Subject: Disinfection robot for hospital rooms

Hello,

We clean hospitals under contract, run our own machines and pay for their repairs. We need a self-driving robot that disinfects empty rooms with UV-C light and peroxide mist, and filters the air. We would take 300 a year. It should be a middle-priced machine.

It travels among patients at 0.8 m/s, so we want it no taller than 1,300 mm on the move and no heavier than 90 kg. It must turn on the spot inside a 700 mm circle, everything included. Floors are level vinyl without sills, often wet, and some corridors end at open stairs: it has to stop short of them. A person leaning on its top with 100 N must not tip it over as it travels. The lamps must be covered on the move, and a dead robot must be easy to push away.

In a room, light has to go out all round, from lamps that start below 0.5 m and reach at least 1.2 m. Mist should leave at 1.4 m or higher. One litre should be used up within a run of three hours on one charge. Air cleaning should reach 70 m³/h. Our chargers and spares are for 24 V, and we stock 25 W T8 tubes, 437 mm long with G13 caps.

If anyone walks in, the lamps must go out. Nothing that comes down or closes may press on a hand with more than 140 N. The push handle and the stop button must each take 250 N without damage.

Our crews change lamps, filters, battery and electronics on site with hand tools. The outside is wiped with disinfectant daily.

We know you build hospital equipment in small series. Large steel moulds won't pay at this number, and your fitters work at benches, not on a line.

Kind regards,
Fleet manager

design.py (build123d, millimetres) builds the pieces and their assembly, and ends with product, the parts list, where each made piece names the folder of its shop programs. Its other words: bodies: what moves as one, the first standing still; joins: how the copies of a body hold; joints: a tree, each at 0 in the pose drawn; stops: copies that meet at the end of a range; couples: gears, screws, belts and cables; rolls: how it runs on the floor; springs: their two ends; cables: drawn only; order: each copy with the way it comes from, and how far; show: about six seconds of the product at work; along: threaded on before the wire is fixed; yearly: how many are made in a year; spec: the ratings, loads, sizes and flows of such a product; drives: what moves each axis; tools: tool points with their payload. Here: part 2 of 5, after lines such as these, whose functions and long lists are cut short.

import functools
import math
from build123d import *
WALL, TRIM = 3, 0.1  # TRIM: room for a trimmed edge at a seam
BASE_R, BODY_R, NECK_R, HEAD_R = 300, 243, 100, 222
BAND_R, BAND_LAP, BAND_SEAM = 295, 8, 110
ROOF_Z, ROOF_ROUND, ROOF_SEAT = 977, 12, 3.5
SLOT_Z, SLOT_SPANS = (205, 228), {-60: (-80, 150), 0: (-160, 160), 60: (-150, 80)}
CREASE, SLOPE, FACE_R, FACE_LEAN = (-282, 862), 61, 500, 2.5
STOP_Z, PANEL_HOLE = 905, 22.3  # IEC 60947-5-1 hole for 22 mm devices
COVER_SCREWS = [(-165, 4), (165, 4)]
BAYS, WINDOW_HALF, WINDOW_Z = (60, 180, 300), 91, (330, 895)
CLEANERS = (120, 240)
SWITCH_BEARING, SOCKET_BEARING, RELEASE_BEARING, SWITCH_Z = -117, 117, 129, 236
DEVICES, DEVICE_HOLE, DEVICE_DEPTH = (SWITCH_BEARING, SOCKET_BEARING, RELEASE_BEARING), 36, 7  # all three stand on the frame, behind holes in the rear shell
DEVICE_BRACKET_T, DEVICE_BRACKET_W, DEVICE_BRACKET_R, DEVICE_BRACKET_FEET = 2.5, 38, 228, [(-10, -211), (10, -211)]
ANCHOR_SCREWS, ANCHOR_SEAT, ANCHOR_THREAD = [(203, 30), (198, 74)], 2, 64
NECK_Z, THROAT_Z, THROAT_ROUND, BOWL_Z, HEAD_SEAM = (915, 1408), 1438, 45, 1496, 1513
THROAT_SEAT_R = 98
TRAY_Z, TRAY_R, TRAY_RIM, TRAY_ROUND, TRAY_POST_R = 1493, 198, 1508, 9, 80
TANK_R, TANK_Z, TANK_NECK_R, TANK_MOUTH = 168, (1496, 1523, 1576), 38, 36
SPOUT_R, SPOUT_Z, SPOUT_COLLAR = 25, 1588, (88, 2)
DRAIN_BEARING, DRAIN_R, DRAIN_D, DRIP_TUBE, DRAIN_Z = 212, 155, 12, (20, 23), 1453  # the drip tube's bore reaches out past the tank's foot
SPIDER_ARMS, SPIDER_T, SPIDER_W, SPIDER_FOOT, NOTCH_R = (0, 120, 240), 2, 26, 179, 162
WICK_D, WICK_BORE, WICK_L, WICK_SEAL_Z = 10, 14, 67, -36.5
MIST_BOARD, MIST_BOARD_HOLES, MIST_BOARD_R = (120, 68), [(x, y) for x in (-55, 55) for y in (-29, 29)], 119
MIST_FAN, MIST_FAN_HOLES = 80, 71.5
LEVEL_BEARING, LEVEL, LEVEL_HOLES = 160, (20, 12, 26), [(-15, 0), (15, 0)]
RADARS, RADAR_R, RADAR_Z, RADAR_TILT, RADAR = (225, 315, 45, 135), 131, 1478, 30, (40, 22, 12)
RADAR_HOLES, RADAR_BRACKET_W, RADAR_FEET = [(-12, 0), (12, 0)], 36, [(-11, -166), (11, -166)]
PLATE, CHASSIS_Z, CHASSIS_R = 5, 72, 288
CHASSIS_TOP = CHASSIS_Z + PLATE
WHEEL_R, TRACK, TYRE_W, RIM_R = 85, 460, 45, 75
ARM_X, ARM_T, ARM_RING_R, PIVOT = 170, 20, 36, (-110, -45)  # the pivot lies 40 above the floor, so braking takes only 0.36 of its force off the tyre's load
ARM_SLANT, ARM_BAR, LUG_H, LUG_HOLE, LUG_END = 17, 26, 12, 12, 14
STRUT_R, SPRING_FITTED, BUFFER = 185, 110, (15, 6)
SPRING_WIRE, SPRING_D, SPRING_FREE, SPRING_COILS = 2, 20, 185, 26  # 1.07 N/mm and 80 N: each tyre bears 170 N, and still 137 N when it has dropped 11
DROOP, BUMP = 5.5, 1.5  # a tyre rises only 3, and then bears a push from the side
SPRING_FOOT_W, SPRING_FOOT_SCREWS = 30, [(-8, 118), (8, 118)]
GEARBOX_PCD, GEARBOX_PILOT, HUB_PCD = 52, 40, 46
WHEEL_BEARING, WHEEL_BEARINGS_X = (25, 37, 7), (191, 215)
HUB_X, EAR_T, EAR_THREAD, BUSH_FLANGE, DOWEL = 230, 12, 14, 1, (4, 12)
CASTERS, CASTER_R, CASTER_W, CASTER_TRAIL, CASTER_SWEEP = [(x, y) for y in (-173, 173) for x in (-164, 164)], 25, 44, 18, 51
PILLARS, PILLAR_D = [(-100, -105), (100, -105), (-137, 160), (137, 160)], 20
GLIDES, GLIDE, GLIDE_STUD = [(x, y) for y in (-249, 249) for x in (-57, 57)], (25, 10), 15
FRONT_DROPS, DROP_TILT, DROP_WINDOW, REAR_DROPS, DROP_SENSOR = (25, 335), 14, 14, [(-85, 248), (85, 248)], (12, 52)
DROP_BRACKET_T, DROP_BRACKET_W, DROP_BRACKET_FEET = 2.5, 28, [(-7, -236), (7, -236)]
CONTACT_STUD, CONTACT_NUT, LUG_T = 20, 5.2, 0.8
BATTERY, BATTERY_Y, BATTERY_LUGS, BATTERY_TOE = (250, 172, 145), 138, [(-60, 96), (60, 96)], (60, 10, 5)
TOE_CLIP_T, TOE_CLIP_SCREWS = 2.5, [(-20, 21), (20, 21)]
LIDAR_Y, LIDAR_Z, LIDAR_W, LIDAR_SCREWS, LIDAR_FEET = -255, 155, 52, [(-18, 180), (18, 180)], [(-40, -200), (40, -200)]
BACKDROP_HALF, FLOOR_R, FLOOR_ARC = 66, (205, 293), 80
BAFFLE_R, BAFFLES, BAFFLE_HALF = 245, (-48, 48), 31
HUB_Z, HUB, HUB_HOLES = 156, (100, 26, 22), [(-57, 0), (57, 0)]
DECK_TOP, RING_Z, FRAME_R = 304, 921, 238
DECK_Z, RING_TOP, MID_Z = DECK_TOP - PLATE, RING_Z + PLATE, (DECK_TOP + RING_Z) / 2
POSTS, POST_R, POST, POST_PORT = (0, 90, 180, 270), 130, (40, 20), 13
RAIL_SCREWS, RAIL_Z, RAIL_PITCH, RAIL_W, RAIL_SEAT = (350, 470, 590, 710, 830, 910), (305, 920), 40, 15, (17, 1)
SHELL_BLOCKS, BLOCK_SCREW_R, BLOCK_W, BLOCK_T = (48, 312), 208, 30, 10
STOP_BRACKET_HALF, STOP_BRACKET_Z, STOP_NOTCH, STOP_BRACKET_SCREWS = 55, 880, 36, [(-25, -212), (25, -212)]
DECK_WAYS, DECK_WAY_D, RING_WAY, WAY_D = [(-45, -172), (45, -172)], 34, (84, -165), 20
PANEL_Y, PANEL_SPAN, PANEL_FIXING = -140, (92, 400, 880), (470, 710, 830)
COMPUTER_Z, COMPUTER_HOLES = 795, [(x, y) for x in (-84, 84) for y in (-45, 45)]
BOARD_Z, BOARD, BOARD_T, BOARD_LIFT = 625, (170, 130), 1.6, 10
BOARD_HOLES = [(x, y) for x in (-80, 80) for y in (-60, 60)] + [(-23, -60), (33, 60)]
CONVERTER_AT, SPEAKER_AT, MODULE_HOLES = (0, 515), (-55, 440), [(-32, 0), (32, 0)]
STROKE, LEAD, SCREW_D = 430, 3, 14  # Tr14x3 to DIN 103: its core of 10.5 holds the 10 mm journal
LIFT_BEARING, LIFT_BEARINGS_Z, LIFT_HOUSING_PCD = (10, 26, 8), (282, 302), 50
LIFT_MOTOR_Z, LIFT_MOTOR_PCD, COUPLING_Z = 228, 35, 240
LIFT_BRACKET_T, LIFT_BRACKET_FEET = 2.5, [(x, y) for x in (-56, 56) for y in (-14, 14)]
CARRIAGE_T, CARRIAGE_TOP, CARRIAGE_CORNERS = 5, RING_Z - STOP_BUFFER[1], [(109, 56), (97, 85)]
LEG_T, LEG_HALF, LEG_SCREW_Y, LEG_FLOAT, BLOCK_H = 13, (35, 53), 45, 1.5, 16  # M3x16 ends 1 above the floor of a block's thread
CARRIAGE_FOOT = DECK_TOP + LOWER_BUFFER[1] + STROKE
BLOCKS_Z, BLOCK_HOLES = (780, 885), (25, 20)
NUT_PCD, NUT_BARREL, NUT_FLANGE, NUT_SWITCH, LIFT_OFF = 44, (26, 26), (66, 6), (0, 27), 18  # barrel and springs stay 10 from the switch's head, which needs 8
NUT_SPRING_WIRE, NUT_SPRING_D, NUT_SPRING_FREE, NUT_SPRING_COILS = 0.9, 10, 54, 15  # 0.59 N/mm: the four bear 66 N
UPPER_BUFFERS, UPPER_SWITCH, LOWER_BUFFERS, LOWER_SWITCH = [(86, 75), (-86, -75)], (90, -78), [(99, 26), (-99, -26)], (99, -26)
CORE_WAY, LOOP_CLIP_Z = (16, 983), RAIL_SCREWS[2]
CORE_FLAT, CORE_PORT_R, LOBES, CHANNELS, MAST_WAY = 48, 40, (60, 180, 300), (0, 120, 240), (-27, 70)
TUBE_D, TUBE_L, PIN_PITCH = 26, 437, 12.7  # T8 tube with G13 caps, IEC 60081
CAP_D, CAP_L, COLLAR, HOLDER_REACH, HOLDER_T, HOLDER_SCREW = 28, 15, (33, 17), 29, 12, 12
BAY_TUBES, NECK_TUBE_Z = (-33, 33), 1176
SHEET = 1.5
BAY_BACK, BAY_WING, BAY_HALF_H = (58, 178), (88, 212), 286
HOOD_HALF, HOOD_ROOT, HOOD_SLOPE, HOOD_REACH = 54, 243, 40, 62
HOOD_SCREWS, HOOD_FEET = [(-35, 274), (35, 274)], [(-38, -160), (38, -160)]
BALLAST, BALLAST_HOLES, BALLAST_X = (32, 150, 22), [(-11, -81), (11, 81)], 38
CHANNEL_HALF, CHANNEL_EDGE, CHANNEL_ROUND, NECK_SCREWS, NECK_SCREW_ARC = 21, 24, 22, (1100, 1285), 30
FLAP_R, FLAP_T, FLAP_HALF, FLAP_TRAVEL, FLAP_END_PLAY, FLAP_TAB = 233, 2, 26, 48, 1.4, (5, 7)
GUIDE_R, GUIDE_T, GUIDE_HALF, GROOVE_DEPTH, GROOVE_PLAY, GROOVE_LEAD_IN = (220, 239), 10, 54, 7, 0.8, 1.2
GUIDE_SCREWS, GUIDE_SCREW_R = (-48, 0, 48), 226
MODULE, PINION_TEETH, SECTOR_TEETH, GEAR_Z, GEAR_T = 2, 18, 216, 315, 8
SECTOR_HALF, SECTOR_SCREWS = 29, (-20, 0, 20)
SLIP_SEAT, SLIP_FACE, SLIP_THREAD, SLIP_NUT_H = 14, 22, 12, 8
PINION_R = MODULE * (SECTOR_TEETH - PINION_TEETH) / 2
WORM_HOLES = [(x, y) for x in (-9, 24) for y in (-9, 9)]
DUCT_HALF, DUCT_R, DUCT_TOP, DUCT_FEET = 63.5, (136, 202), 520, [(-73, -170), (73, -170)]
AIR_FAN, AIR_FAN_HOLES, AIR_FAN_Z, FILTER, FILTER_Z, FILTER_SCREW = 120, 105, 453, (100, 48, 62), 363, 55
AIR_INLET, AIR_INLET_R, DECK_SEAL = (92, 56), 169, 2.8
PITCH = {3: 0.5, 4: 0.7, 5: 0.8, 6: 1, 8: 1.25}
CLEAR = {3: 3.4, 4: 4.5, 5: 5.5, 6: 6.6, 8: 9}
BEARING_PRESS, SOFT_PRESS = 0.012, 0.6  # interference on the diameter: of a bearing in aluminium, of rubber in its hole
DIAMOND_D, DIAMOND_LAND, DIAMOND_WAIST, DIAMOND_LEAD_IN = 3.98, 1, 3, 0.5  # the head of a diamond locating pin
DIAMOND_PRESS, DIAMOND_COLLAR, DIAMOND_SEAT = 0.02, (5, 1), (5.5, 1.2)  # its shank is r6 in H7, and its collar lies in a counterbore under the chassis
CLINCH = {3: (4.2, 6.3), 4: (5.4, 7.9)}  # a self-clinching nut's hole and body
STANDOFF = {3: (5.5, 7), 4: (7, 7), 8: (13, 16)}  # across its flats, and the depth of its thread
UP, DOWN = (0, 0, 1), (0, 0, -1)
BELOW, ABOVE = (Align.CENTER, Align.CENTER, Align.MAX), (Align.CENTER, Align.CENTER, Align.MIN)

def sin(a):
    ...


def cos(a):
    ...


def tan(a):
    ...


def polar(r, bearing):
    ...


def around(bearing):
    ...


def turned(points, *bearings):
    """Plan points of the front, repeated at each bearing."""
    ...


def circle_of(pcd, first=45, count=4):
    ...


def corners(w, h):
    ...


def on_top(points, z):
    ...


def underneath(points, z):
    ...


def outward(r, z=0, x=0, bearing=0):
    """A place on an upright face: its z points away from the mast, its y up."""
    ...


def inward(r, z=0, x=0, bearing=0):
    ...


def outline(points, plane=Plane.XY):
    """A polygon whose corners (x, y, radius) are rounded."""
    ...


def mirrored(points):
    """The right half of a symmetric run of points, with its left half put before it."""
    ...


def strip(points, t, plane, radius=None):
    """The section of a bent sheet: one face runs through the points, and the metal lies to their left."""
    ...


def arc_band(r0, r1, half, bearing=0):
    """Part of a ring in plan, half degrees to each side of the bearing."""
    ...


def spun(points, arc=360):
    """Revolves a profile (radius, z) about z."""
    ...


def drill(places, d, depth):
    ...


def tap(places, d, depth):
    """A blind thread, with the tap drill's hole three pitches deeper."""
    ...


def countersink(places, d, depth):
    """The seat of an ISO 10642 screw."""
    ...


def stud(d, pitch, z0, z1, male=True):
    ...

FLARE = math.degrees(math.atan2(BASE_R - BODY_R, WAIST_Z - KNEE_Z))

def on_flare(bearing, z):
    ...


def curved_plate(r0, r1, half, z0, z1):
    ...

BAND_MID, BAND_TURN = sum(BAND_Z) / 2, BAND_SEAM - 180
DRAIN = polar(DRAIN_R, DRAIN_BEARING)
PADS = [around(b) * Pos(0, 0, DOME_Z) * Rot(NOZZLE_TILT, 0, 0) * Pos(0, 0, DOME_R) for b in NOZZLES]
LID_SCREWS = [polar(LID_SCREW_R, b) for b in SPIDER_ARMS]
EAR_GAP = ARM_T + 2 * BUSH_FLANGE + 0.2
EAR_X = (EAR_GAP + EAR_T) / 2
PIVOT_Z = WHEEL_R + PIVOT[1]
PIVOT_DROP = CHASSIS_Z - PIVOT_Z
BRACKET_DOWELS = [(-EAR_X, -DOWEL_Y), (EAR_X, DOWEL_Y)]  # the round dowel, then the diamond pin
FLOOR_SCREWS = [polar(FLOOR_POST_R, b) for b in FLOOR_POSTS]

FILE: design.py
def make_toe_clip():
    """The battery's toe slides under it, so that only the two rear lugs are screwed."""
    front, top = BATTERY_Y - BATTERY[1] / 2, CHASSIS_TOP + BATTERY_TOE[2] + 0.4
    section = [(TOE_CLIP_SCREWS[0][1] - 8, CHASSIS_TOP), (front - 20, CHASSIS_TOP), (front - 11, top), (front - 1, top)]
    with BuildPart() as clip:
        extrude(strip(section, TOE_CLIP_T, Plane.YZ), BATTERY_TOE[0] / 2 + 2, both=True)
        fillet(clip.edges().filter_by(lambda e: abs(e.length - TOE_CLIP_T) < 0.01), 3)
        drill(on_top(TOE_CLIP_SCREWS, CHASSIS_TOP + TOE_CLIP_T), CLEAR[5], TOE_CLIP_T)
    return clip.part


DROP_AIM = outward(BAND_R - WALL / 2, BAND_MID) * Rot(DROP_TILT, 0, 0)  # its z is the beam, from the middle of the band's window
DROP_FACE, DROP_SEAT = -8, -30


def make_drop_bracket():
    """Aims a front drop sensor at the floor ahead."""
    _, y, z = (DROP_AIM * Pos(0, DROP_BRACKET_W / 2, DROP_SEAT)).position
    section = [(y, z), (y + (z - CHASSIS_TOP) * tan(DROP_TILT), CHASSIS_TOP), (DROP_BRACKET_FEET[0][1] + 8, CHASSIS_TOP)]
    with BuildPart() as bracket:
        extrude(strip(section, DROP_BRACKET_T, Plane.YZ), DROP_BRACKET_W / 2, both=True)
        fillet(bracket.edges().filter_by(lambda e: abs(e.length - DROP_BRACKET_T) < 0.01), 3)
        drill([DROP_AIM * Pos(0, 0, DROP_SEAT)], DROP_SENSOR[0] + 0.5, DROP_BRACKET_T)
        drill(on_top(DROP_BRACKET_FEET, CHASSIS_TOP + DROP_BRACKET_T), CLEAR[4], DROP_BRACKET_T)
    return bracket.part


def make_pillar():
    length = DECK_Z - CHASSIS_TOP
    with BuildPart() as pillar:
        Cylinder(PILLAR_D / 2, length, align=ABOVE)
        chamfer(pillar.edges().filter_by(GeomType.CIRCLE), 0.5)
        tap(on_top([(0, 0)], length) + underneath([(0, 0)], 0), 8, 18)
    return pillar.part


ARM_PIVOT, ARM_SCREWS = turned([PIVOT], -ARM_SLANT)[0], circle_of(GEARBOX_PCD, 45 - ARM_SLANT)
LUG_TOP = Pos(ARM_PIVOT[0] + STRUT_R, ARM_PIVOT[1] + LUG_H / 2) * Rot(-90, 0, 0)


def make_swing_arm():
    """Lies in its own plane: x runs from the pivot to the spring's lug, and the wheel's axis is at the origin."""
    x, y = ARM_PIVOT
    with BuildPart() as arm:
        with BuildSketch() as shape:
            with Locations(around(180)):
                Circle(ARM_RING_R)
            with Locations((x / 2, y)):
                SlotCenterToCenter(-x, ARM_BAR)
            with Locations((0, y)):
                RectangleRounded(x + STRUT_R + LUG_END, LUG_H, 2, align=(Align.MIN, Align.CENTER))
            fillet([v for v in shape.vertices() if abs(math.hypot(v.X, v.Y) - ARM_RING_R) < 0.01], 10)
        extrude(amount=ARM_T / 2, both=True)
        drill(on_top([(0, 0)], ARM_T / 2), GEARBOX_PILOT, ARM_T)
        drill(on_top([ARM_PIVOT], ARM_T / 2), 12, ARM_T)
        chamfer(arm.edges().filter_by(GeomType.CIRCLE).filter_by(lambda e: e.is_closed), 0.4)
        drill(on_top(ARM_SCREWS, ARM_T / 2), CLEAR[5], ARM_T)
        drill([LUG_TOP], LUG_HOLE, LUG_H)
    return arm.part


def make_pivot_bracket():
    """Hangs under the chassis; a round dowel places it, and a diamond pin sets the wheel's toe."""
    height, half = PIVOT_DROP, EAR_X + EAR_T / 2
    with BuildPart() as bracket:
        Box(2 * half, 24, height + 11, align=ABOVE)
        with Locations((0, 0, 6)):
            Box(EAR_GAP, 24, height + 11, align=ABOVE, mode=Mode.SUBTRACT)
        chamfer(bracket.edges().filter_by(Axis.Y).group_by(Axis.Z)[-1].sort_by(Axis.X)[1:3], 1)
        drill([Pos(half, 0, height) * Rot(0, 90, 0)], 10, 2 * half)
        chamfer(bracket.edges().filter_by(GeomType.CIRCLE).filter_by(lambda e: abs(e.arc_center.X) > half - 0.1), 0.5)
        drill(underneath(BRACKET_DOWELS, 0), DOWEL[0], DOWEL[1] - PLATE + 2)
        drill(underneath(BRACKET_DOWELS[1:], 0), *DIAMOND_SEAT)
        tap(underneath([(-EAR_X, 0), (EAR_X, 0)], 0), 6, EAR_THREAD)
    return bracket.part


PIN_GRIP = 2 * EAR_X + EAR_T + 0.1


def make_pivot_pin():
    with BuildPart() as pin:
        spun([(0, 2.5), (6.5, 2.5), (7, 2), (7, 0), (4.98, 0), (4.98, -PIN_GRIP), (4, -PIN_GRIP), (4, -PIN_GRIP - 1.1), (4.98, -PIN_GRIP - 1.1),
              (4.98, -PIN_GRIP - 3), (4.3, -PIN_GRIP - 3.7), (0, -PIN_GRIP - 3.7)])
    return pin.part


# Heights along the spring's bolt, which stands square to the arm
DROOP_GAP, BUMP_GAP = (round((STRUT_R + BUFFER[0] / 2) * tan(angle), 1) for angle in (DROOP, BUMP))
SPRING_Z = BUFFER[1] + DROOP_GAP + LUG_H
STRUT = Pos(0, PIVOT[0], PIVOT_Z) * Rot(ARM_SLANT, 0, 0) * Pos(0, STRUT_R, LUG_H / 2 - SPRING_Z)


def make_spring_foot():
    """Screwed under the chassis; its tongue carries the spring's bolt."""
    _, y, z = (STRUT * Pos(0, -12, 0)).position
    section = [(SPRING_FOOT_SCREWS[0][1] + 10, CHASSIS_Z), (y + (CHASSIS_Z - z) / tan(ARM_SLANT), CHASSIS_Z), (y, z)]
    with BuildPart() as foot:
        extrude(strip(section, PLATE, Plane.YZ), SPRING_FOOT_W / 2, both=True)
        fillet(foot.edges().filter_by(lambda e: abs(e.length - PLATE) < 0.01), 3)
        drill([STRUT, *on_top(SPRING_FOOT_SCREWS, CHASSIS_Z)], CLEAR[5], PLATE)
    return foot.part


def make_spring_bolt():
    """Guides the spring and seats its top; the two rubber rings on its shank end the arm's swing."""
    shoulder, seat = SPRING_Z + BUMP_GAP + BUFFER[1], SPRING_Z + SPRING_FITTED
    with BuildPart() as bolt:
        spun([(0, 0), (3.7, 0), (4, 0.3), (4, shoulder), (6.75, shoulder), (6.75, seat), (11, seat), (11, seat + 7.5), (10.5, seat + 8), (0, seat + 8)])
        tap(underneath([(0, 0)], 0), 5, 13)
        drill([outward(11, seat + 4)], 4.2, 22)  # for a tommy bar
    return bolt.part


def ring(d0, d1, length):
    with BuildPart() as part:
        Cylinder(d1 / 2, length, align=ABOVE)
        Cylinder(d0 / 2, length, align=ABOVE, mode=Mode.SUBTRACT)
    return part.part


def make_spring():
    return ring(SPRING_D - 2 * SPRING_WIRE, SPRING_D, SPRING_FITTED)


def make_wheel_housing():
    """Its z is the distance from the robot's middle, as for the axle and the hub."""
    seat, (x0, x1), face = (WHEEL_BEARING[1] - BEARING_PRESS) / 2, WHEEL_BEARINGS_X, ARM_X + ARM_T
    end, pilot = x1 + WHEEL_BEARING[2], GEARBOX_PILOT / 2 - 0.02
    with BuildPart() as housing:
        spun([(seat + 0.3, face - 3), (pilot - 0.3, face - 3), (pilot, face - 2.7), (pilot, face), (32, face), (32, face + 6), (21.3, face + 6), (21.3, end - 0.5), (20.8, end),
              (seat + 0.4, end), (seat, end - 0.4), (seat, x1), (17, x1), (17, x0 + WHEEL_BEARING[2]), (seat, x0 + WHEEL_BEARING[2]), (seat, face - 2.7)])
        drill(on_top(circle_of(GEARBOX_PCD), face + 6), CLEAR[5], 6)
    return housing.part


CIRCLIP_X = WHEEL_BEARINGS_X[0] - 1.3
AXLE_X = (CIRCLIP_X - 3.7, HUB_X + 4)


def make_axle():
    """Hollow: the gearbox's keyed shaft slides into it. The four plain holes let the key reach the housing's screws."""
    seat, end = WHEEL_BEARING[0] / 2, WHEEL_BEARINGS_X[1] + WHEEL_BEARING[2]
    with BuildPart() as axle:
        spun([(7.4, AXLE_X[0]), (seat - 0.6, AXLE_X[0]), (seat, AXLE_X[0] + 0.6), (seat, CIRCLIP_X), (11.95, CIRCLIP_X), (11.95, CIRCLIP_X + 1.3), (seat, CIRCLIP_X + 1.3),  # DIN 471 groove
              (seat, end), (14.2, end), (14.2, end + 2), (34, end + 2), (34, HUB_X), (11.98, HUB_X), (11.98, AXLE_X[1] - 0.5), (11.5, AXLE_X[1]), (7, AXLE_X[1]), (7, AXLE_X[0] + 0.4)])
        with Locations((0, 0, AXLE_X[0])):
            Box(9.3, 5, AXLE_X[1] - AXLE_X[0], align=(Align.MIN, Align.CENTER, Align.MIN), mode=Mode.SUBTRACT)  # DIN 6885 keyway for a 14 mm shaft
        drill(on_top(circle_of(GEARBOX_PCD), HUB_X), 9.5, 6)
        drill(on_top(circle_of(HUB_PCD, 0), HUB_X), 5, 6)
    return axle.part


def make_wheel_hub():
    x0, x1 = (TRACK - TYRE_W) / 2, (TRACK + TYRE_W) / 2
    with BuildPart() as hub:
        spun([(12.4, HUB_X), (RIM_R - 5, HUB_X, 2), (RIM_R - 5, x0), (RIM_R - 1, x0), (RIM_R - 0.03, x0 + 1), (RIM_R - 0.03, x1 - 1), (RIM_R - 1, x1), (RIM_R - 5, x1),
              (RIM_R - 5, HUB_X + 6, 2), (12, HUB_X + 6), (12, HUB_X + 0.4)])
        drill(on_top(circle_of(HUB_PCD, 0), HUB_X + 6), CLEAR[5], 6)
    return hub.part


HUB_AT, LIDAR_WAY = inward(-LIDAR_Y - LIDAR_W / 2 - WALL, HUB_Z), LIDAR_Z - 32


def make_lidar_bracket():
    back = LIDAR_Y + LIDAR_W / 2
    with BuildPart() as bracket:
        extrude(strip([(back, SLOT_Z[1] + 4), (back, CHASSIS_TOP), (LIDAR_FEET[0][1] + 12, CHASSIS_TOP)], WALL, Plane.YZ), BACKDROP_HALF, both=True)
        fillet(bracket.edges().filter_by(lambda e: abs(e.length - WALL) < 0.01), 5)
        drill([inward(-back - WALL, z, x) for x, z in LIDAR_SCREWS], CLEAR[4], WALL)
        drill([inward(-back - WALL, LIDAR_WAY)], 26, WALL)
        drill([HUB_AT * hole for hole in on_top(HUB_HOLES, 0)], 3, WALL)
        drill(on_top(LIDAR_FEET, CHASSIS_TOP + WALL), CLEAR[5], WALL)
    return bracket.part


def make_slot_floor():
    back, half = LIDAR_Y + LIDAR_W / 2, LIDAR_W / 2 + 1
    with BuildPart() as floor:
        with BuildSketch() as shape:
            add(arc_band(*FLOOR_R, FLOOR_ARC))
            fillet(shape.vertices(), 5)
            add(outline(mirrored([(half, LIDAR_Y - half, 2), (half, back - 1), (BACKDROP_HALF + 1, back - 1, 1), (BACKDROP_HALF + 1, back + WALL + 1, 1)])), mode=Mode.SUBTRACT)
        extrude(amount=WALL, dir=UP)
        drill(on_top(FLOOR_SCREWS, WALL), CLEAR[4], WALL)
    return floor.part


def make_slot_baffle():
    """The black back wall of the lidar slot."""
    return curved_plate(BAFFLE_R - WALL, BAFFLE_R, BAFFLE_HALF, 0, 40)


def make_charging_contact():
    with BuildPart() as contact:
        spun([(0, 4), (10, 4), (11, 3), (11, 0), (3, 0), (3, 0.6 - CONTACT_STUD), (2.4, -CONTACT_STUD), (0, -CONTACT_STUD)])
    return contact.part


# ---------------------------------------------------------------- Body frame and lift

POST_SCREWS = turned([(-POST_PORT, -POST_R), (POST_PORT, -POST_R)], *POSTS)
GUIDE_HOLES = [polar(GUIDE_SCREW_R, a) for a in GUIDE_SCREWS]
GUIDE_BEARINGS = [b + FLAP_TRAVEL / 2 for b in BAYS]
WORM_PLACES = [around(b) * Pos(0, -PINION_R, DECK_Z) * Rot(0, 0, 180) for b in GUIDE_BEARINGS]
BLOCK_SCREWS = [polar(BLOCK_SCREW_R, b) for b in SHELL_BLOCKS]
DEVICE_SCREWS = turned(DEVICE_BRACKET_FEET, *DEVICES)
ANCHOR_HOLES = [(s * x, y) for s in (-1, 1) for x, y in ANCHOR_SCREWS]


def make_deck():
    worm_screws = [tuple((place * Pos(x, y)).position)[:2] for place in WORM_PLACES for x, y in WORM_HOLES]
    with BuildPart() as plate:
        with BuildSketch():
            Circle(FRAME_R)
            with Locations(*[around(b) * Pos(0, -AIR_INLET_R) for b in CLEANERS]):
                RectangleRounded(*AIR_INLET, 6, mode=Mode.SUBTRACT)
        extrude(amount=PLATE)
        for points, d in (([(0, 0)], 36.2), (DECK_WAYS, DECK_WAY_D), (PILLARS, CLEAR[8]), (POST_SCREWS, CLEAR[6]), ([polar(PINION_R, b) for b in GUIDE_BEARINGS], 10),
                          (worm_screws + turned(HOOD_FEET, *BAYS), CLEAR[3]), ([LOWER_SWITCH], 8), (LIFT_BRACKET_FEET + LOWER_BUFFERS, 5),
                          (circle_of(LIFT_HOUSING_PCD) + turned(GUIDE_HOLES, *GUIDE_BEARINGS) + turned(DUCT_FEET, *CLEANERS) + DEVICE_SCREWS, 4)):
            drill(on_top(points, PLATE), d, PLATE)
    return plate.part


def make_top_ring():
    with BuildPart() as plate:
        Cylinder(FRAME_R, PLATE, align=ABOVE)
        for points, d in (([(0, 0)], 2 * NECK_R + 6), ([RING_WAY], WAY_D), (POST_SCREWS, CLEAR[6]), ([UPPER_SWITCH], 8), (BLOCK_SCREWS + STOP_BRACKET_SCREWS + ANCHOR_HOLES, 5),
                          (turned(GUIDE_HOLES, *GUIDE_BEARINGS), 4), (turned(HOOD_FEET, *BAYS), CLEAR[3]), (COVER_SCREWS, 3)):
            drill(on_top(points, PLATE), d, PLATE)
    return plate.part


def make_stop_bracket():
    """Backs the cover's tongue on each side of the stop button, and takes the blow of a hand to the top ring."""
    under_tongue = lambda z: (CREASE[0] + (z - CREASE[1]) / tan(SLOPE) + WALL / sin(SLOPE), z)
    screws_y = STOP_BRACKET_SCREWS[0][1]
    with BuildPart() as bracket:
        extrude(strip([(screws_y + 12, RING_TOP + WALL), under_tongue(RING_TOP + WALL), under_tongue(STOP_BRACKET_Z)], WALL, Plane.YZ), STOP_BRACKET_HALF, both=True)
        extrude(outline(mirrored([(STOP_NOTCH / 2, screws_y - 16, 4), (STOP_NOTCH / 2, -BASE_R)])), ROOF_Z, dir=UP, mode=Mode.SUBTRACT)
        fillet(bracket.edges().filter_by(lambda e: abs(e.length - WALL) < 0.01 and not screws_y - 30 < e.center().Y < screws_y), 4)
        drill(on_top(STOP_BRACKET_SCREWS, RING_TOP + WALL), CLEAR[5], WALL)
    return bracket.part


DEVICE_AT = on_flare(0, SWITCH_Z) * Pos(0, 0, -DEVICE_DEPTH)


def make_device_bracket():
    """Hangs under the deck and holds main switch, charging socket or release knob just inside the rear shell, so that no lead ties the shell."""
    t, upright = DEVICE_BRACKET_T, -DEVICE_BRACKET_R
    _, y, z = (DEVICE_AT * Pos(0, -DEVICE_BRACKET_W / 2, 0)).position
    section = [(DEVICE_BRACKET_FEET[0][1] + 8, DECK_Z), (upright, DECK_Z), (upright, z + (upright - y) / tan(FLARE)), (y, z)]
    with BuildPart() as bracket:
        extrude(strip(section, t, Plane.YZ), DEVICE_BRACKET_W / 2, both=True)
        fillet(bracket.edges().filter_by(lambda e: abs(e.length - t) < 0.01), 4)
        drill([DEVICE_AT], PANEL_HOLE, t)
        drill(on_top(DEVICE_BRACKET_FEET, DECK_Z), CLEAR[4], t)
    return bracket.part


def post_section():
    with BuildSketch() as section:
        RectangleRounded(*POST, 1.5)
        RectangleRounded(14, 10, 2, mode=Mode.SUBTRACT)
        with Locations((-POST[0] / 2, 0), (POST[0] / 2, 0)):
            RectangleRounded(4, 8, 1, mode=Mode.SUBTRACT)
        with Locations((-POST_PORT, 0), (POST_PORT, 0)):
            Circle(2.5, mode=Mode.SUBTRACT)
    return section.sketch


def make_post():
    """A 20 x 40 profile; the cross holes take the board panel, the cable clip or a rail."""
    length, ports = RING_Z - DECK_TOP, [(-POST_PORT, 0), (POST_PORT, 0)]
    with BuildPart() as post:
        extrude(post_section(), length)
        drill(on_top(ports, length) + underneath(ports, 0), 6, 14)
        drill([outward(POST[1] / 2, z - DECK_TOP) for z in RAIL_SCREWS], 3, POST[1])
    return post.part


RAIL_R = POST_R - POST[1] / 2 + RAIL_SEAT[1]


def make_rail_post():
    """A post with a milled seat, whose one edge keeps the rail straight."""
    with BuildPart() as post:
        add(make_post())
        with Locations((-RAIL_W / 2, POST_R - RAIL_R)):
            Box(*RAIL_SEAT, RING_Z - DECK_TOP, align=Align.MIN, mode=Mode.SUBTRACT)
    return post.part


def make_lift_housing():
    seat, (z0, z1), width = (LIFT_BEARING[1] - BEARING_PRESS) / 2, LIFT_BEARINGS_Z, LIFT_BEARING[2]
    top = z1 + width
    with BuildPart() as housing:
        spun([(seat + 0.4, z0), (17.3, z0), (18, z0 + 0.7), (18, DECK_TOP), (32, DECK_TOP), (32, top), (seat + 0.4, top), (seat, top - 0.4), (seat, z1), (11.5, z1),
              (11.5, z0 + width), (seat, z0 + width), (seat, z0 + 0.4)])
        drill(on_top(circle_of(LIFT_HOUSING_PCD), top), CLEAR[4], top - DECK_TOP)
    return housing.part


def make_lift_bracket():
    top = DECK_Z - LIFT_BRACKET_T
    with BuildPart() as bracket:
        extrude(strip(mirrored([(42, LIFT_MOTOR_Z), (42, top), (66, top)]), LIFT_BRACKET_T, Plane.XZ), 25, both=True)
        fillet(bracket.edges().filter_by(lambda e: abs(e.length - LIFT_BRACKET_T) < 0.01), 4)
        drill(underneath([(0, 0)], LIFT_MOTOR_Z), 25.2, LIFT_BRACKET_T)
        drill(underneath(circle_of(LIFT_MOTOR_PCD), LIFT_MOTOR_Z), CLEAR[4], LIFT_BRACKET_T)
        drill(underneath(LIFT_BRACKET_FEET, top), CLEAR[5], LIFT_BRACKET_T)
    return bracket.part


CORE_PORTS = [polar(CORE_PORT_R, b) for b in LOBES]
CARRIAGE_UNDER = CARRIAGE_TOP - CARRIAGE_T
LEG_R = RAIL_R - BLOCK_H - LEG_T / 2
LEG_HOLES = [(z + v, u) for z in BLOCKS_Z for u, v in corners(*BLOCK_HOLES)]
LEG_TAPS = [Pos(CARRIAGE_UNDER, y) * Rot(0, 90, 0) for y in (-LEG_SCREW_Y, LEG_SCREW_Y)]
LEG_SCREWS = corners(2 * LEG_R, 2 * LEG_SCREW_Y)
NUT_SCREWS, NUT_SEAT = circle_of(NUT_PCD), CARRIAGE_UNDER - NUT_BARREL[1]


def make_carriage():
    """Carries the mast. Its wide holes let each leg lie where its rail puts it; their screws and the second rail's are tightened as the lift is run through."""
    (x0, y0), (x1, y1) = CARRIAGE_CORNERS
    with BuildPart() as carriage:
        extrude(outline(mirrored([(x1, -y1, 6), (x0, -y0, 6), (x0, y0, 6), (x1, y1, 6)]), Plane.XY.offset(CARRIAGE_UNDER)), CARRIAGE_T, dir=UP)
        for points, d in (([(0, 0)], SCREW_D + 4), ([MAST_WAY], WAY_D), (CORE_PORTS, CLEAR[5]), (NUT_SCREWS, 4), ([NUT_SWITCH], 8), (LEG_SCREWS, 5 + LEG_FLOAT)):
            drill(on_top(points, CARRIAGE_TOP), d, CARRIAGE_T)
    return carriage.part


def make_carriage_leg():
    """Takes two rail blocks on the bench, and the carriage on its milled top. It lies in its own plane, x up."""
    foot, top = LEG_HALF
    with BuildPart() as leg:
        extrude(outline(mirrored([(foot, CARRIAGE_FOOT, 3), (top, CARRIAGE_UNDER - 24, 20), (top, CARRIAGE_UNDER)]), Plane.XY.rotated((0, 0, -90))), LEG_T / 2, both=True)
        drill(on_top(LEG_HOLES, LEG_T / 2), CLEAR[3], LEG_T)
        tap(LEG_TAPS, 5, 12)
    return leg.part


def make_nut_spring():
    return ring(NUT_SPRING_D - 2 * NUT_SPRING_WIRE, NUT_SPRING_D, NUT_BARREL[1])


HOLDER_Z = TUBE_L / 2 + 0.3
HOLDER_SCREWS = (HOLDER_SCREW - HOLDER_Z, HOLDER_Z - HOLDER_SCREW)


def core_section():
    with BuildSketch() as section:
        RegularPolygon(CORE_FLAT, 6, major_radius=False)
        fillet(section.vertices(), 4)
        with BuildSketch(mode=Mode.SUBTRACT) as bore:
            RegularPolygon(CORE_FLAT - WALL, 6, major_radius=False)
            with Locations(*[around(b) * Pos(0, -CORE_PORT_R - 4) for b in LOBES]):
                SlotCenterToCenter(8, 10.5, rotation=90, mode=Mode.SUBTRACT)
            fillet([v for v in bore.vertices() if math.hypot(v.X, v.Y) > CORE_FLAT - WALL], 1.5)
        with Locations(*CORE_PORTS):
            Circle(2.1, mode=Mode.SUBTRACT)
    return section.sketch

def make_mast_core():
    """A hexagonal profile: lamp channels on three faces, ballasts on the others, air and lead screw inside."""
    with BuildPart() as core:
        extrude(Pos(0, 0, CARRIAGE_TOP) * core_section(), NECK_Z[1] - CARRIAGE_TOP, dir=UP)
        drill(on_top(CORE_PORTS, NECK_Z[1]) + underneath(CORE_PORTS, CARRIAGE_TOP), 5, 15)
        drill([outward(CORE_FLAT, NECK_TUBE_Z + z, 0, b) for b in CHANNELS for z in HOLDER_SCREWS], 3, WALL)
        drill([outward(CORE_FLAT, NECK_TUBE_Z + z, x, b) for b in LOBES for x, z in BALLAST_HOLES], 3, WALL)
        drill([outward(CORE_FLAT, CORE_WAY[1], s * CORE_WAY[0], b) for b in LOBES for s in (-1, 1)], 14, WALL + 0.5)
    return core.part


def make_board_panel():
    half, z0, z1 = PANEL_SPAN
    with BuildPart() as panel:
        with BuildSketch():
            with Locations((0, (z0 + z1) / 2)):
                RectangleRounded(2 * half, z1 - z0, 8)
        extrude(amount=WALL)
        countersink(on_top([(0, z) for z in PANEL_FIXING], WALL), 3, WALL)
        drill(on_top(COMPUTER_SCREWS, WALL), CLINCH[4][0], WALL)
        drill(on_top(BOARD_SCREWS + MODULE_SCREWS, WALL), 3, WALL)
    return panel.part


COMPUTER_SCREWS = [(x, COMPUTER_Z + y) for x, y in COMPUTER_HOLES]
BOARD_SCREWS = [(x, BOARD_Z + y) for x, y in BOARD_HOLES]
MODULE_SCREWS = [(x + u, z + v) for x, z in (CONVERTER_AT, SPEAKER_AT) for u, v in MODULE_HOLES]


def bare_board(size, holes):
    with BuildPart() as board:
        with BuildSketch():
            Rectangle(*size)
        extrude(amount=BOARD_T)
        drill(on_top(holes, BOARD_T), 3.2, BOARD_T)
    return board.part


def make_control_board():
    return bare_board(BOARD, BOARD_HOLES)


def make_mist_board():
    return bare_board(MIST_BOARD, MIST_BOARD_HOLES)


# ---------------------------------------------------------------- Lamp bays, flaps and air cleaners

BAY_HOLDER_SCREWS = [outward(BAY_BACK[1], z, x) for x in BAY_TUBES for z in HOLDER_SCREWS]
BAY_BALLASTS = [inward(BAY_BACK[1] - SHEET, 0, x) for x in (-BALLAST_X, BALLAST_X)]
HOOD_FIXING = [inward(BAY_BACK[1] - SHEET, s * z, x) for s in (-1, 1) for x, z in HOOD_SCREWS]
LAMP_WAY = HOLDER_Z + HOLDER_T / 2
BAY_NUTS = BAY_HOLDER_SCREWS + [place * hole for place in BAY_BALLASTS for hole in on_top(BALLAST_HOLES, 0)]
HOOD_NUTS = [inward(BAY_BACK[1], z, x) for x, z in HOOD_SCREWS] + on_top(HOOD_FEET, RING_Z - MID_Z)


def make_bay_reflector():
    """Back and wings of one bay, built about the windows' middle height."""
    with BuildPart() as reflector:
        extrude(strip(mirrored([(BAY_BACK[0], -BAY_BACK[1]), (BAY_WING[0], -BAY_WING[1])]), SHEET, Plane.XY), BAY_HALF_H, both=True)
        drill(BAY_NUTS, CLINCH[3][0], SHEET)
        drill(HOOD_FIXING, CLEAR[3], SHEET)
        drill([outward(BAY_BACK[1], z, x) for x in BAY_TUBES for z in (-LAMP_WAY, LAMP_WAY)], 8, SHEET)
    return reflector.part


def make_bay_hood():
    """The sloping reflector at each end of a bay; its flange holds the bay on the deck or the top ring."""
    back, top = -BAY_BACK[1], RING_Z - MID_Z
    lip = Plane((0, back, HOOD_ROOT), x_dir=(1, 0, 0), z_dir=(0, sin(HOOD_SLOPE), cos(HOOD_SLOPE)))
    with BuildPart() as hood:
        section = [(back - 16 * cos(HOOD_SLOPE), HOOD_ROOT + 16 * sin(HOOD_SLOPE)), (back, HOOD_ROOT), (back, top - SHEET), (HOOD_FEET[0][1] + 10, top - SHEET)]
        extrude(strip(section, SHEET, Plane.YZ), HOOD_HALF, both=True)
        with BuildSketch(lip):
            with BuildLine():
                edge = Polyline(*mirrored([(HOOD_HALF, -12), (BAY_WING[0] - 4, -43)]))
                ThreePointArc(edge @ 1, (0, -HOOD_REACH), edge @ 0)
            make_face()
        extrude(amount=SHEET, dir=lip.z_dir)
        drill(HOOD_NUTS, CLINCH[3][0], SHEET)
    return hood.part


CHANNEL_BACK, WING, WING_WAY = CORE_FLAT + SHEET, 63.5, (29, -64)
LIP_R = (NECK_R - WALL) * cos(4.5)
LIP_HOLES = [outward(LIP_R, z, bearing=a * (60 - NECK_SCREW_ARC)) for a in (-1, 1) for z in NECK_SCREWS]


def make_neck_reflector():
    """One lamp channel; its lips carry the neck covers."""
    lip = 60 - NECK_SCREW_ARC
    section = mirrored([(CHANNEL_HALF, -CHANNEL_BACK), *turned([(LIP_R * tan(CHANNEL_EDGE - lip), -LIP_R), (LIP_R * tan(4.5), -LIP_R)], lip)])
    with BuildPart() as reflector:
        extrude(strip(section, SHEET, Plane.XY.offset(NECK_Z[0])), NECK_Z[1] - NECK_Z[0] - 1, dir=UP)
        drill([outward(CHANNEL_BACK, NECK_TUBE_Z + z) for z in HOLDER_SCREWS], CLEAR[3], SHEET)
        drill(LIP_HOLES, CLINCH[3][0], SHEET)
        drill([Pos(*WING_WAY, NECK_TUBE_Z + z) * outward(4, bearing=-WING) for z in (2 - LAMP_WAY, LAMP_WAY - 2)], 7, 8)
    return reflector.part


FLAP_Z = DECK_TOP + GUIDE_T - GROOVE_DEPTH
SECTOR_HOLES = [outward(FLAP_R + FLAP_T, GEAR_Z + GEAR_T / 2, bearing=a) for a in SECTOR_SCREWS]


def make_flap():
    """The sector keeps its foot round. At the top only a tab at each end runs in the groove, so that a rolling error can't bind."""
    top = 2 * MID_Z - FLAP_Z - FLAP_END_PLAY
    with BuildPart() as flap:
        add(curved_plate(FLAP_R, FLAP_R + FLAP_T, FLAP_HALF, FLAP_Z, top))
        extrude(Pos(0, 0, top) * arc_band(*GUIDE_R, FLAP_HALF - FLAP_TAB[0]), FLAP_TAB[1], dir=DOWN, mode=Mode.SUBTRACT)
        fillet(flap.edges().filter_by(lambda e: e.length < FLAP_T + 0.1), 2)
        drill(SECTOR_HOLES, CLEAR[3], FLAP_T + 1)
    return flap.part


def make_flap_guide():
    """The flap's edge runs in the groove, whose closed ends are its hard stops"""
    groove = FLAP_HALF + FLAP_TRAVEL / 2 + 0.5
    with BuildPart() as guide:
        extrude(arc_band(*GUIDE_R, GUIDE_HALF), GUIDE_T, dir=UP)
        fillet(guide.edges().filter_by(Axis.Z), 2)
        with BuildSketch(Plane.XY.offset(GUIDE_T)):
            SlotArc(Edge.make_three_point_arc(*[polar(FLAP_R + FLAP_T / 2, a) for a in (-groove, 0, groove)]), FLAP_T + 2 * GROOVE_PLAY)
        extrude(amount=GROOVE_DEPTH, dir=DOWN, mode=Mode.SUBTRACT)
        chamfer(guide.faces().sort_by(Axis.Z)[-1].inner_wires()[0].edges(), GROOVE_LEAD_IN)
        drill(on_top(GUIDE_HOLES, GUIDE_T), CLEAR[4], GUIDE_T)
        drill(on_top(GUIDE_HOLES, GUIDE_T), 8, 4.5)
    return guide.part


def flank(teeth, r, thickness):
    """Half the angle that a 20 degree involute tooth covers at radius r."""
    base = MODULE * teeth / 2 * cos(20)
    involute = lambda a: math.tan(a) - a
    return math.degrees(thickness / (MODULE * teeth) + involute(math.radians(20)) - involute(math.acos(min(base / r, 1))))


def make_sector():
    """Internal teeth, screwed inside the flap's foot"""
    pitch_r, step = MODULE * SECTOR_TEETH / 2, 360 / SECTOR_TEETH
    tip, root = pitch_r - 0.9 * MODULE, pitch_r + 1.25 * MODULE
    half = lambda r: flank(SECTOR_TEETH, r, math.pi * MODULE / 2 + 0.3)
    gap = outline(mirrored([polar(root, half(root)), polar(tip - 1, half(tip - 1))]))
    with BuildPart() as sector:
        with BuildSketch(Plane.XY.offset(GEAR_Z)):
            add(arc_band(tip, FLAP_R, SECTOR_HALF))
            with Locations(*[around(k * step - FLAP_TRAVEL / 2) for k in range(-2, 32)]):
                add(gap, mode=Mode.SUBTRACT)
        extrude(amount=GEAR_T, dir=UP)
        tap(SECTOR_HOLES, 3, FLAP_T + 9)
    return sector.part


PINION_BACKLASH = 0.15


def make_pinion():
    """Driven only by the two linings of its slip hub"""
    pitch_r = MODULE * PINION_TEETH / 2
    tip, base, root = pitch_r + MODULE, pitch_r * cos(20), pitch_r - 1.25 * MODULE
    radii = [base + (tip - base) * f for f in (0, 0.1, 0.3, 0.55, 0.8, 1)]
    side = lambda s: [(r * cos(a), s * r * sin(a)) for r in radii for a in [flank(PINION_TEETH, r, math.pi * MODULE / 2 - PINION_BACKLASH)]]
    with BuildSketch() as tooth:
        with BuildLine():
            left, right = Spline(*side(1)), Spline(*side(-1))
            ThreePointArc(left @ 1, (tip, 0), right @ 1)
            Polyline(left @ 0, (root - 1, (left @ 0).Y), (root - 1, (right @ 0).Y), right @ 0)
        make_face()
    with BuildPart() as pinion:
        with BuildSketch():
            Circle(root)
            with PolarLocations(0, PINION_TEETH):
                add(tooth.sketch)
        extrude(amount=GEAR_T, dir=UP)
        drill(on_top([(0, 0)], GEAR_T), SLIP_SEAT, GEAR_T)
    return pinion.part


FAN_SCREWS = [outward(DUCT_R[1], AIR_FAN_Z + z, x) for x, z in corners(AIR_FAN_HOLES, AIR_FAN_HOLES)]
FILTER_SCREWS = [outward(DUCT_R[1], FILTER_Z, x) for x in (-FILTER_SCREW, FILTER_SCREW)]
FAN_LEAD = Pos(DUCT_HALF, 14 - DUCT_R[1], AIR_FAN_Z + 35) * Rot(0, 90, 0)
CELL_SCREWS = [Pos(s * DUCT_HALF, -DUCT_R[0] - 22, z) * Rot(0, s * 90, 0) for s in (-1, 1) for z in (FILTER_Z, DUCT_TOP - 12)]


def make_air_duct():
    """Air rises through the deck, the filter and the plasma cell, about 40 m3/h, into the body, which the deck's seal closes from the intake.
    It leaves by the grilles while the flaps are shut (the plasma stage, and the pose for a filter change), and by the lamp windows while they are open"""
    with BuildPart() as duct:
        extrude(strip(mirrored([(DUCT_HALF, -DUCT_R[1]), (DUCT_HALF, -DUCT_R[0])]), SHEET, Plane.XY.offset(DECK_TOP + 6)), DUCT_TOP - DECK_TOP - 6, dir=UP)
        foot = strip([(DUCT_HALF - SHEET, DECK_TOP + 6), (DUCT_HALF - SHEET, DECK_TOP), (DUCT_FEET[1][0] + 8, DECK_TOP)], SHEET, Plane.XZ.offset(DUCT_R[0]))
        extrude([foot.face(), foot.mirror(Plane.YZ).face()], 50, dir=(0, -1, 0))
        drill([outward(DUCT_R[1], AIR_FAN_Z)], AIR_FAN - 8, SHEET)
        with BuildSketch(outward(DUCT_R[1], FILTER_Z)):
            RectangleRounded(FILTER[0] + 1, FILTER[1] + 1, 1)
        extrude(amount=-SHEET, mode=Mode.SUBTRACT)
        drill(FAN_SCREWS, 5, SHEET)
        drill(FILTER_SCREWS, CLEAR[3], SHEET)
        drill([FAN_LEAD], 6, SHEET)
        drill(CELL_SCREWS, CLEAR[4], SHEET)
        drill(underneath(DUCT_FEET, DECK_TOP), CLEAR[4], SHEET)
    return duct.part


# ---------------------------------------------------------------- Inside the head

TRAY_POSTS = [polar(TRAY_POST_R, b) for b in LOBES]
SPIDER_FEET = [polar(SPIDER_FOOT, b) for b in SPIDER_ARMS]
MIST_BOARD_POSTS = [(x, y + MIST_BOARD_R) for x, y in MIST_BOARD_HOLES]
LEVEL_R = TANK_R + 0.5 + LEVEL[1] / 2
LEVEL_SCREWS = turned([(x, -LEVEL_R) for x, _ in LEVEL_HOLES], LEVEL_BEARING)
MIST_FAN_SCREWS = corners(MIST_FAN_HOLES, MIST_FAN_HOLES)
RADAR_SCREWS = turned(RADAR_FEET, *RADARS)
RADAR_AT = outward(RADAR_R, RADAR_Z) * Rot(RADAR_TILT, 0, 0)  # its z is the middle of the beam, from the sensor's back


def make_head_plate():
    """Bonded into the seat in the bowl's throat, whose shoulder rests on it."""
    with BuildPart() as plate:
        Cylinder(THROAT_SEAT_R - 0.15, PLATE, align=ABOVE)
        for points, d in (([(0, 0)], 62), ([MAST_WAY], WAY_D), (TRAY_POSTS + MIST_FAN_SCREWS, 4)):
            drill(on_top(points, PLATE), d, PLATE)
        countersink(on_top(CORE_PORTS, PLATE), 5, PLATE)
    return plate.part


def make_tank_tray():
    """A dish that keeps any leak off the board and out of the mast, and lets it out by the drip tube. Its screws are set in sealant; air and leads go round its rim."""
    floor = TRAY_Z + WALL
    with BuildPart() as tray:
        spun([(0, TRAY_Z), (TRAY_R, TRAY_Z, TRAY_ROUND), (TRAY_R, TRAY_RIM), (TRAY_R - WALL, TRAY_RIM), (TRAY_R - WALL, floor, TRAY_ROUND - WALL), (0, floor)])
        for points, d in (([DRAIN], DRIP_TUBE[0]), (TRAY_POSTS, CLEAR[4]), (SPIDER_FEET, CLINCH[4][0]), (MIST_BOARD_POSTS + LEVEL_SCREWS + RADAR_SCREWS, 3)):
            drill(on_top(points, floor), d, WALL)
    return tray.part


def make_radar_bracket():
    """Hangs a presence sensor under the tray. It looks down through the plastic bowl, over shoulder and handle, at the floor all round."""
    under = TRAY_Z - WALL
    _, y, z = (RADAR_AT * Pos(0, -RADAR[1] / 2, 0)).position
    section = [(RADAR_FEET[0][1] - 6, under), (y - (under - z) * tan(RADAR_TILT), under), (y, z)]
    with BuildPart() as bracket:
        extrude(strip(section, WALL, Plane.YZ), RADAR_BRACKET_W / 2, both=True)
        fillet(bracket.edges().filter_by(lambda e: abs(e.length - WALL) < 0.01), 3)
        drill([RADAR_AT * hole for hole in on_top(RADAR_HOLES, 0)] + underneath(RADAR_FEET, under), CLEAR[3], WALL)
    return bracket.part


def tank_skin(w):
    """The floor rises toward the middle, so that the last liquid runs to the wicks and the drain. The spout stands out through the cap.
    The spider's legs lie in the three notches, and so keep each wick under its disc."""
    z0, z1, z2 = TANK_Z
    half = SPIDER_W / 2 + 0.3 + w * tan(22.5)
    notch = outline(mirrored([(half, w - NOTCH_R, 2 + w), (half + 15, w - NOTCH_R - 15)]))
    with BuildPart() as skin:
        spun([(0, z0 + 11 + w), (20, z0 + 11 + w), (TANK_R - 22, z0 + w), (TANK_R - w, z0 + w, 8 - w), (TANK_R - w, z1 - w, 8 - w), (TANK_NECK_R + 1 - w, z1 + 15 - w, 6 + w),
              (TANK_NECK_R - w, z2 - w, 6 - w), (SPOUT_R - w, z2 - w, 2 + w), (SPOUT_R - w, SPOUT_Z - w, 4 - w), (0, SPOUT_Z - w)])
        with BuildSketch(Plane.XY.offset(z0)):
            with Locations(*map(around, SPIDER_ARMS)):
                add(notch)
        extrude(amount=z2 - z0, mode=Mode.SUBTRACT)
    return skin.part


WICK_HOLES = [pad * Pos(0, 0, -30) for pad in PADS]


def make_tank():
    with BuildPart() as tank:
        add(tank_skin(0))
        add(tank_skin(WALL), mode=Mode.SUBTRACT)
        drill(on_top([(0, 0)], SPOUT_Z), TANK_MOUTH, WALL)
        drill(underneath([DRAIN], TANK_Z[0]), DRAIN_D - 4, WALL + 1)
        drill(WICK_HOLES, WICK_BORE, 20)
    return tank.part


def make_tank_spider():
    """Straps the tank down on the tray and carries the cap."""
    z0, z2, leg = TANK_Z[0], TANK_Z[2], NOTCH_R + 0.5
    with BuildPart() as arm:
        extrude(strip([(-SPIDER_FOOT - 9, z0), (-leg, z0), (-leg, z2 - 42), (-68, z2), (-20, z2)], SPIDER_T, Plane.YZ), SPIDER_W / 2, both=True)
    with BuildPart() as spider:
        with Locations((0, 0, z2)):
            Cylinder(TANK_NECK_R + 6, SPIDER_T, align=ABOVE)
        with Locations(*map(around, SPIDER_ARMS)):
            add(arm.part)
        drill(underneath([(0, 0)], z2), 2 * SPOUT_R + 6, SPIDER_T)
        drill(underneath(LID_SCREWS, z2), CLINCH[4][0], SPIDER_T)
        drill(underneath(SPIDER_FEET, z0), CLEAR[4], SPIDER_T)
    return spider.part


def make_spout_collar():
    """Grips the spout and is bonded on the cap, so that what is spilt or overflows runs off outside the head."""
    return ring(2 * SPOUT_R - SOFT_PRESS, *SPOUT_COLLAR)


def make_wiper():
    return ring(2 * NECK_R - SOFT_PRESS, 2 * NECK_R + 18, WALL)


# ---------------------------------------------------------------- Bought parts, by their outsides


def turned_part(points):
    with BuildPart() as part:
        spun(points)
    return part.part


def hex_socket(af, top, depth):
    with BuildSketch(Plane.XY.offset(top)) as socket:
        RegularPolygon(af / 2, 6, major_radius=False)
    extrude(socket.sketch, -depth, mode=Mode.SUBTRACT)


def make_screw(standard):
    """A screw of the given standard and size, its shank along -z."""
    kind, size = standard.split()
    d, length = map(float, size.lstrip("M").split("x"))
    r, key = d / 2, {3: 2.5, 4: 3, 5: 4, 6: 5, 8: 6}.get(d, 0.6 * d)
    tip = [(0, -length), (0.38 * d, -length), (r, 0.12 * d - length)]
    with BuildPart() as screw:
        if kind == "ISO4762":
            head = {3: 5.5, 4: 7, 5: 8.5, 6: 10, 8: 13}[d] / 2
            spun([*tip, (r, 0), (head, 0), (head, 0.9 * d), (0.9 * head, d), (0, d)])
            hex_socket(key, d, 0.55 * d)
        elif kind == "ISO7380":
            head = 0.95 * d if d < 6 else 0.875 * d
            spun([*tip, (r, 0), (head, 0), (head, 0.08 * d), (0.85 * head, 0.3 * d), (0.42 * d, 0.55 * d), (0, 0.55 * d)])
            hex_socket(0.6 * d, 0.55 * d, 0.35 * d)
        elif kind == "ISO10642":
            spun([*tip, (r, -0.62 * d), (1.12 * d, 0), (0, 0)])
            hex_socket(0.62 * d, 0, 0.4 * d)
        elif kind == "ISO4026":
            spun([*tip, (r, 0), (0, 0)])
            hex_socket(r, 0, 0.55 * d)
        else:
            spun([(0, -length), (0.1 * d, -length), (r, 0.8 * d - length), (r, 0), (0.95 * d, 0), (0.95 * d, 0.48 * d), (0.62 * d, 0.83 * d), (0, 0.83 * d)])
            hex_socket(0.6 * d, 0.83 * d, 0.45 * d)
    return screw.part


def make_nut(d, af, height):
    with BuildPart() as nut:
        with BuildSketch():
            RegularPolygon(af / 2, 6, major_radius=False)
            Circle(d / 2, mode=Mode.SUBTRACT)
        extrude(amount=height)
    return nut.part


def make_clinch_nut(d):
    shank, body = CLINCH[d]
    return turned_part([(d / 2, d / 2), (body / 2, d / 2), (body / 2, 0), (shank / 2, 0), (shank / 2, -0.9), (d / 2, -0.9)])


def make_standoff(d, length, thread):
    """A hexagon spacer, male below z = 0 and tapped at its top."""
    with BuildPart() as standoff:
        with BuildSketch():
            RegularPolygon(STANDOFF[d][0] / 2, 6, major_radius=False)
        extrude(amount=length)
        Cylinder(d / 2, thread, align=BELOW)
        drill(on_top([(0, 0)], length), d, STANDOFF[d][1])
    return standoff.part


def standoff_threads(d, length, thread):
    return [stud(d, PITCH[d], 0, -thread), stud(d, PITCH[d], length, length - STANDOFF[d][1], male=False)]


def make_glide():
    """Holds the rim of the belly pan, and meets the floor only when the robot is pushed over."""
    r, height = GLIDE[0] / 2, GLIDE[1]
    return turned_part([(0, height), (r, height, 4), (r, 0), (4, 0), (4, -GLIDE_STUD), (0, -GLIDE_STUD)])


def make_inner_ring(bore, outside, width):
    return ring(bore, bore + 0.32 * (outside - bore), width)


def make_outer_ring(bore, outside, width):
    """With the balls and seals."""
    r0, r1 = bore / 2 + 0.16 * (outside - bore) + 0.03, outside / 2 - 0.14 * (outside - bore)
    return turned_part([(r0, 0.3), (r1, 0.3), (r1, 0), (outside / 2, 0), (outside / 2, width), (r1, width), (r1, width - 0.3), (r0, width - 0.3)])


def make_clip(groove, outside, thickness, mouth):
    with BuildPart() as clip:
        add(ring(groove, outside, thickness))
        Box(outside, mouth, 2 * thickness, align=(Align.MIN, Align.CENTER, Align.CENTER), mode=Mode.SUBTRACT)
    return clip.part


def make_bush():
    return turned_part([(5.02, BUSH_FLANGE), (9, BUSH_FLANGE), (9, 0), (6, 0), (6, -8), (5.02, -8)])


def make_diamond_pin():
    """Its head bears on two lands across y, and is relieved along x: with the round dowel it takes up 0.08 either way in the distance of the holes."""
    r, length, collar, seat = (DOWEL[0] + DIAMOND_PRESS) / 2, DOWEL[1], DIAMOND_COLLAR[0] / 2, PLATE + DIAMOND_SEAT[1]
    head = seat - DIAMOND_COLLAR[1]
    with BuildPart() as pin:
        spun([(0, 0), (DIAMOND_D / 2 - DIAMOND_LEAD_IN, 0), (DIAMOND_D / 2, DIAMOND_LEAD_IN), (DIAMOND_D / 2, head), (collar, head),
              (collar, seat), (r, seat), (r, length - DIAMOND_LEAD_IN), (r - DIAMOND_LEAD_IN, length), (0, length)])
        land_y = math.sqrt(DIAMOND_D**2 - DIAMOND_LAND**2) / 2
        flanks = [(DIAMOND_LAND / 2, r + 1), (DIAMOND_LAND / 2, land_y), (DIAMOND_WAIST / 2, 0), (DIAMOND_LAND / 2, -land_y), (DIAMOND_LAND / 2, -r - 1)]
        with BuildSketch():
            Circle(r)
            add(outline(mirrored(flanks)), mode=Mode.SUBTRACT)
        extrude(amount=head, mode=Mode.SUBTRACT)
    return pin.part


def make_tyre():
    x0, x1 = (TRACK - TYRE_W) / 2, (TRACK + TYRE_W) / 2
    return turned_part([(RIM_R, x0), (WHEEL_R, x0, 5), (WHEEL_R, x1, 5), (RIM_R, x1)])


GEARBOX_TAPS = on_top(circle_of(GEARBOX_PCD), 0)


def make_wheel_gearbox():
    with BuildPart() as gearbox:
        spun([(0, -55), (30, -55), (30, 0), (GEARBOX_PILOT / 2 - 0.01, 0), (GEARBOX_PILOT / 2 - 0.01, 3), (8.53, 3), (8.53, -12), (12.03, -12), (12.03, -30.1), (0, -30.1)])
        drill(GEARBOX_TAPS, 5, 11)
    return gearbox.part


def make_wheel_shaft():
    """The gearbox's output, with its key."""
    with BuildPart() as shaft:
        spun([(0, -30), (12, -30), (12, -12.05), (8.5, -12.05), (8.5, 4), (6.99, 4), (6.99, 34.5), (6.5, 35), (0, 35)])
        with BuildSketch(Plane.YZ):
            with Locations((0, 23)):
                SlotOverall(20, 4.97, rotation=90)
        extrude(amount=9)
    return shaft.part


def make_can(d, length):
    """A motor's, brake's or encoder's housing, below z = 0."""
    return turned_part([(0, 0), (d / 2, 0), (d / 2, 2 - length), (d / 2 - 2, -length), (0, -length)])


BRAKE, BRAKE_LEVER = (56, 24), (16, 62)


def make_wheel_brake():
    """With its hand release: a lever, and the stop for a Bowden cable's sheath."""
    with BuildPart() as brake:
        add(make_can(*BRAKE))
        with Locations((0, 0, -BRAKE[1] / 2)):
            with Locations((-BRAKE_LEVER[0], 0), (BRAKE_LEVER[0], 0)):
                Box(6, BRAKE_LEVER[1], 8, align=(Align.CENTER, Align.MIN, Align.CENTER))
    return brake.part


def make_caster_stem():
    return turned_part([(0, 22), (6, 22), (6, 0), (20, 0), (20, -5), (6, -5), (6, -13.05), (9, -13.05), (9, -16), (0, -16)])


def make_caster_fork():
    drop = CASTER_R - CHASSIS_Z
    with BuildPart() as fork:
        extrude(outline([(-20, -10), (-10, -30), (CASTER_TRAIL - 10, drop - 9, 6), (CASTER_TRAIL + 10, drop - 9, 6), (CASTER_TRAIL + 10, -30), (20, -10)], Plane.YZ), 6, both=True)
        with Locations((0, 0, -5)):
            Cylinder(22, 14, align=BELOW)
        drill(on_top([(0, 0)], -5), 12.06, 11.1)
        drill(on_top([(0, 0)], -13), 18.1, 3.1)
        drill([Pos(6, CASTER_TRAIL, drop) * Rot(0, 90, 0)], 8.06, 12)
    return fork.part


def make_caster_wheel():
    return turned_part([(0, -CASTER_W / 2), (CASTER_R, -CASTER_W / 2, 4), (CASTER_R, -6.1, 2), (4, -6.1), (4, 6.1), (CASTER_R, 6.1, 2), (CASTER_R, CASTER_W / 2, 4), (0, CASTER_W / 2)])


def make_unit(size, holes, d, ear=3, fins=0):
    """A boxed unit on z = 0, with a lug at each screw."""
    with BuildPart() as unit:
        with BuildSketch():
            RectangleRounded(size[0], size[1], min(4, size[0] / 8))
        extrude(amount=size[2])
        with BuildSketch():
            for x, y in holes:
                reach = (-min(abs(x), 14) * math.copysign(1, x), 0) if abs(x) > size[0] / 2 else (0, -min(abs(y), 14) * math.copysign(1, y))
                SlotCenterPoint((x + reach[0] / 2, y + reach[1] / 2), (x, y), 2.6 * d)
        extrude(amount=ear)
        drill(on_top(holes, ear), CLEAR[d], ear)
        if fins:
            with Locations((0, 0, size[2])):
                with GridLocations(size[0] / (fins + 1), 0, fins, 1):
                    Box(size[0] / (fins + 1) / 2, size[1], 6, align=BELOW, mode=Mode.SUBTRACT)
    return unit.part


def make_battery():
    with BuildPart() as pack:
        add(make_unit(BATTERY, BATTERY_LUGS, 5, BATTERY_TOE[2]))
        with Locations((0, -BATTERY[1] / 2)):
            Box(*BATTERY_TOE, align=(Align.CENTER, Align.MAX, Align.MIN))
        chamfer(pack.edges().filter_by(Axis.X).group_by(Axis.Y)[0].sort_by(Axis.Z)[-1], 1)
    return pack.part


def make_fan(size, holes, d):
    with BuildPart() as fan:
        with BuildSketch():
            RectangleRounded(size, size, 5)
            Circle(size / 2 - 2.5, mode=Mode.SUBTRACT)
            Circle(size / 5.5)
        extrude(amount=25)
        with BuildSketch():
            Rectangle(size - 3, 4)
            Rectangle(4, size - 3)
        extrude(amount=3)
        with PolarLocations(size / 3.2, 7):
            with Locations(Pos(0, 0, 14) * Rot(40, 0, 0)):
                Box(size / 3.6, size / 5.5, 1.2)
        drill(on_top(corners(holes, holes), 25), d, 25)
    return fan.part


LIDAR_TAPS = [Pos(x, LIDAR_W / 2, z - LIDAR_Z) * Rot(-90, 0, 0) for x, z in LIDAR_SCREWS]
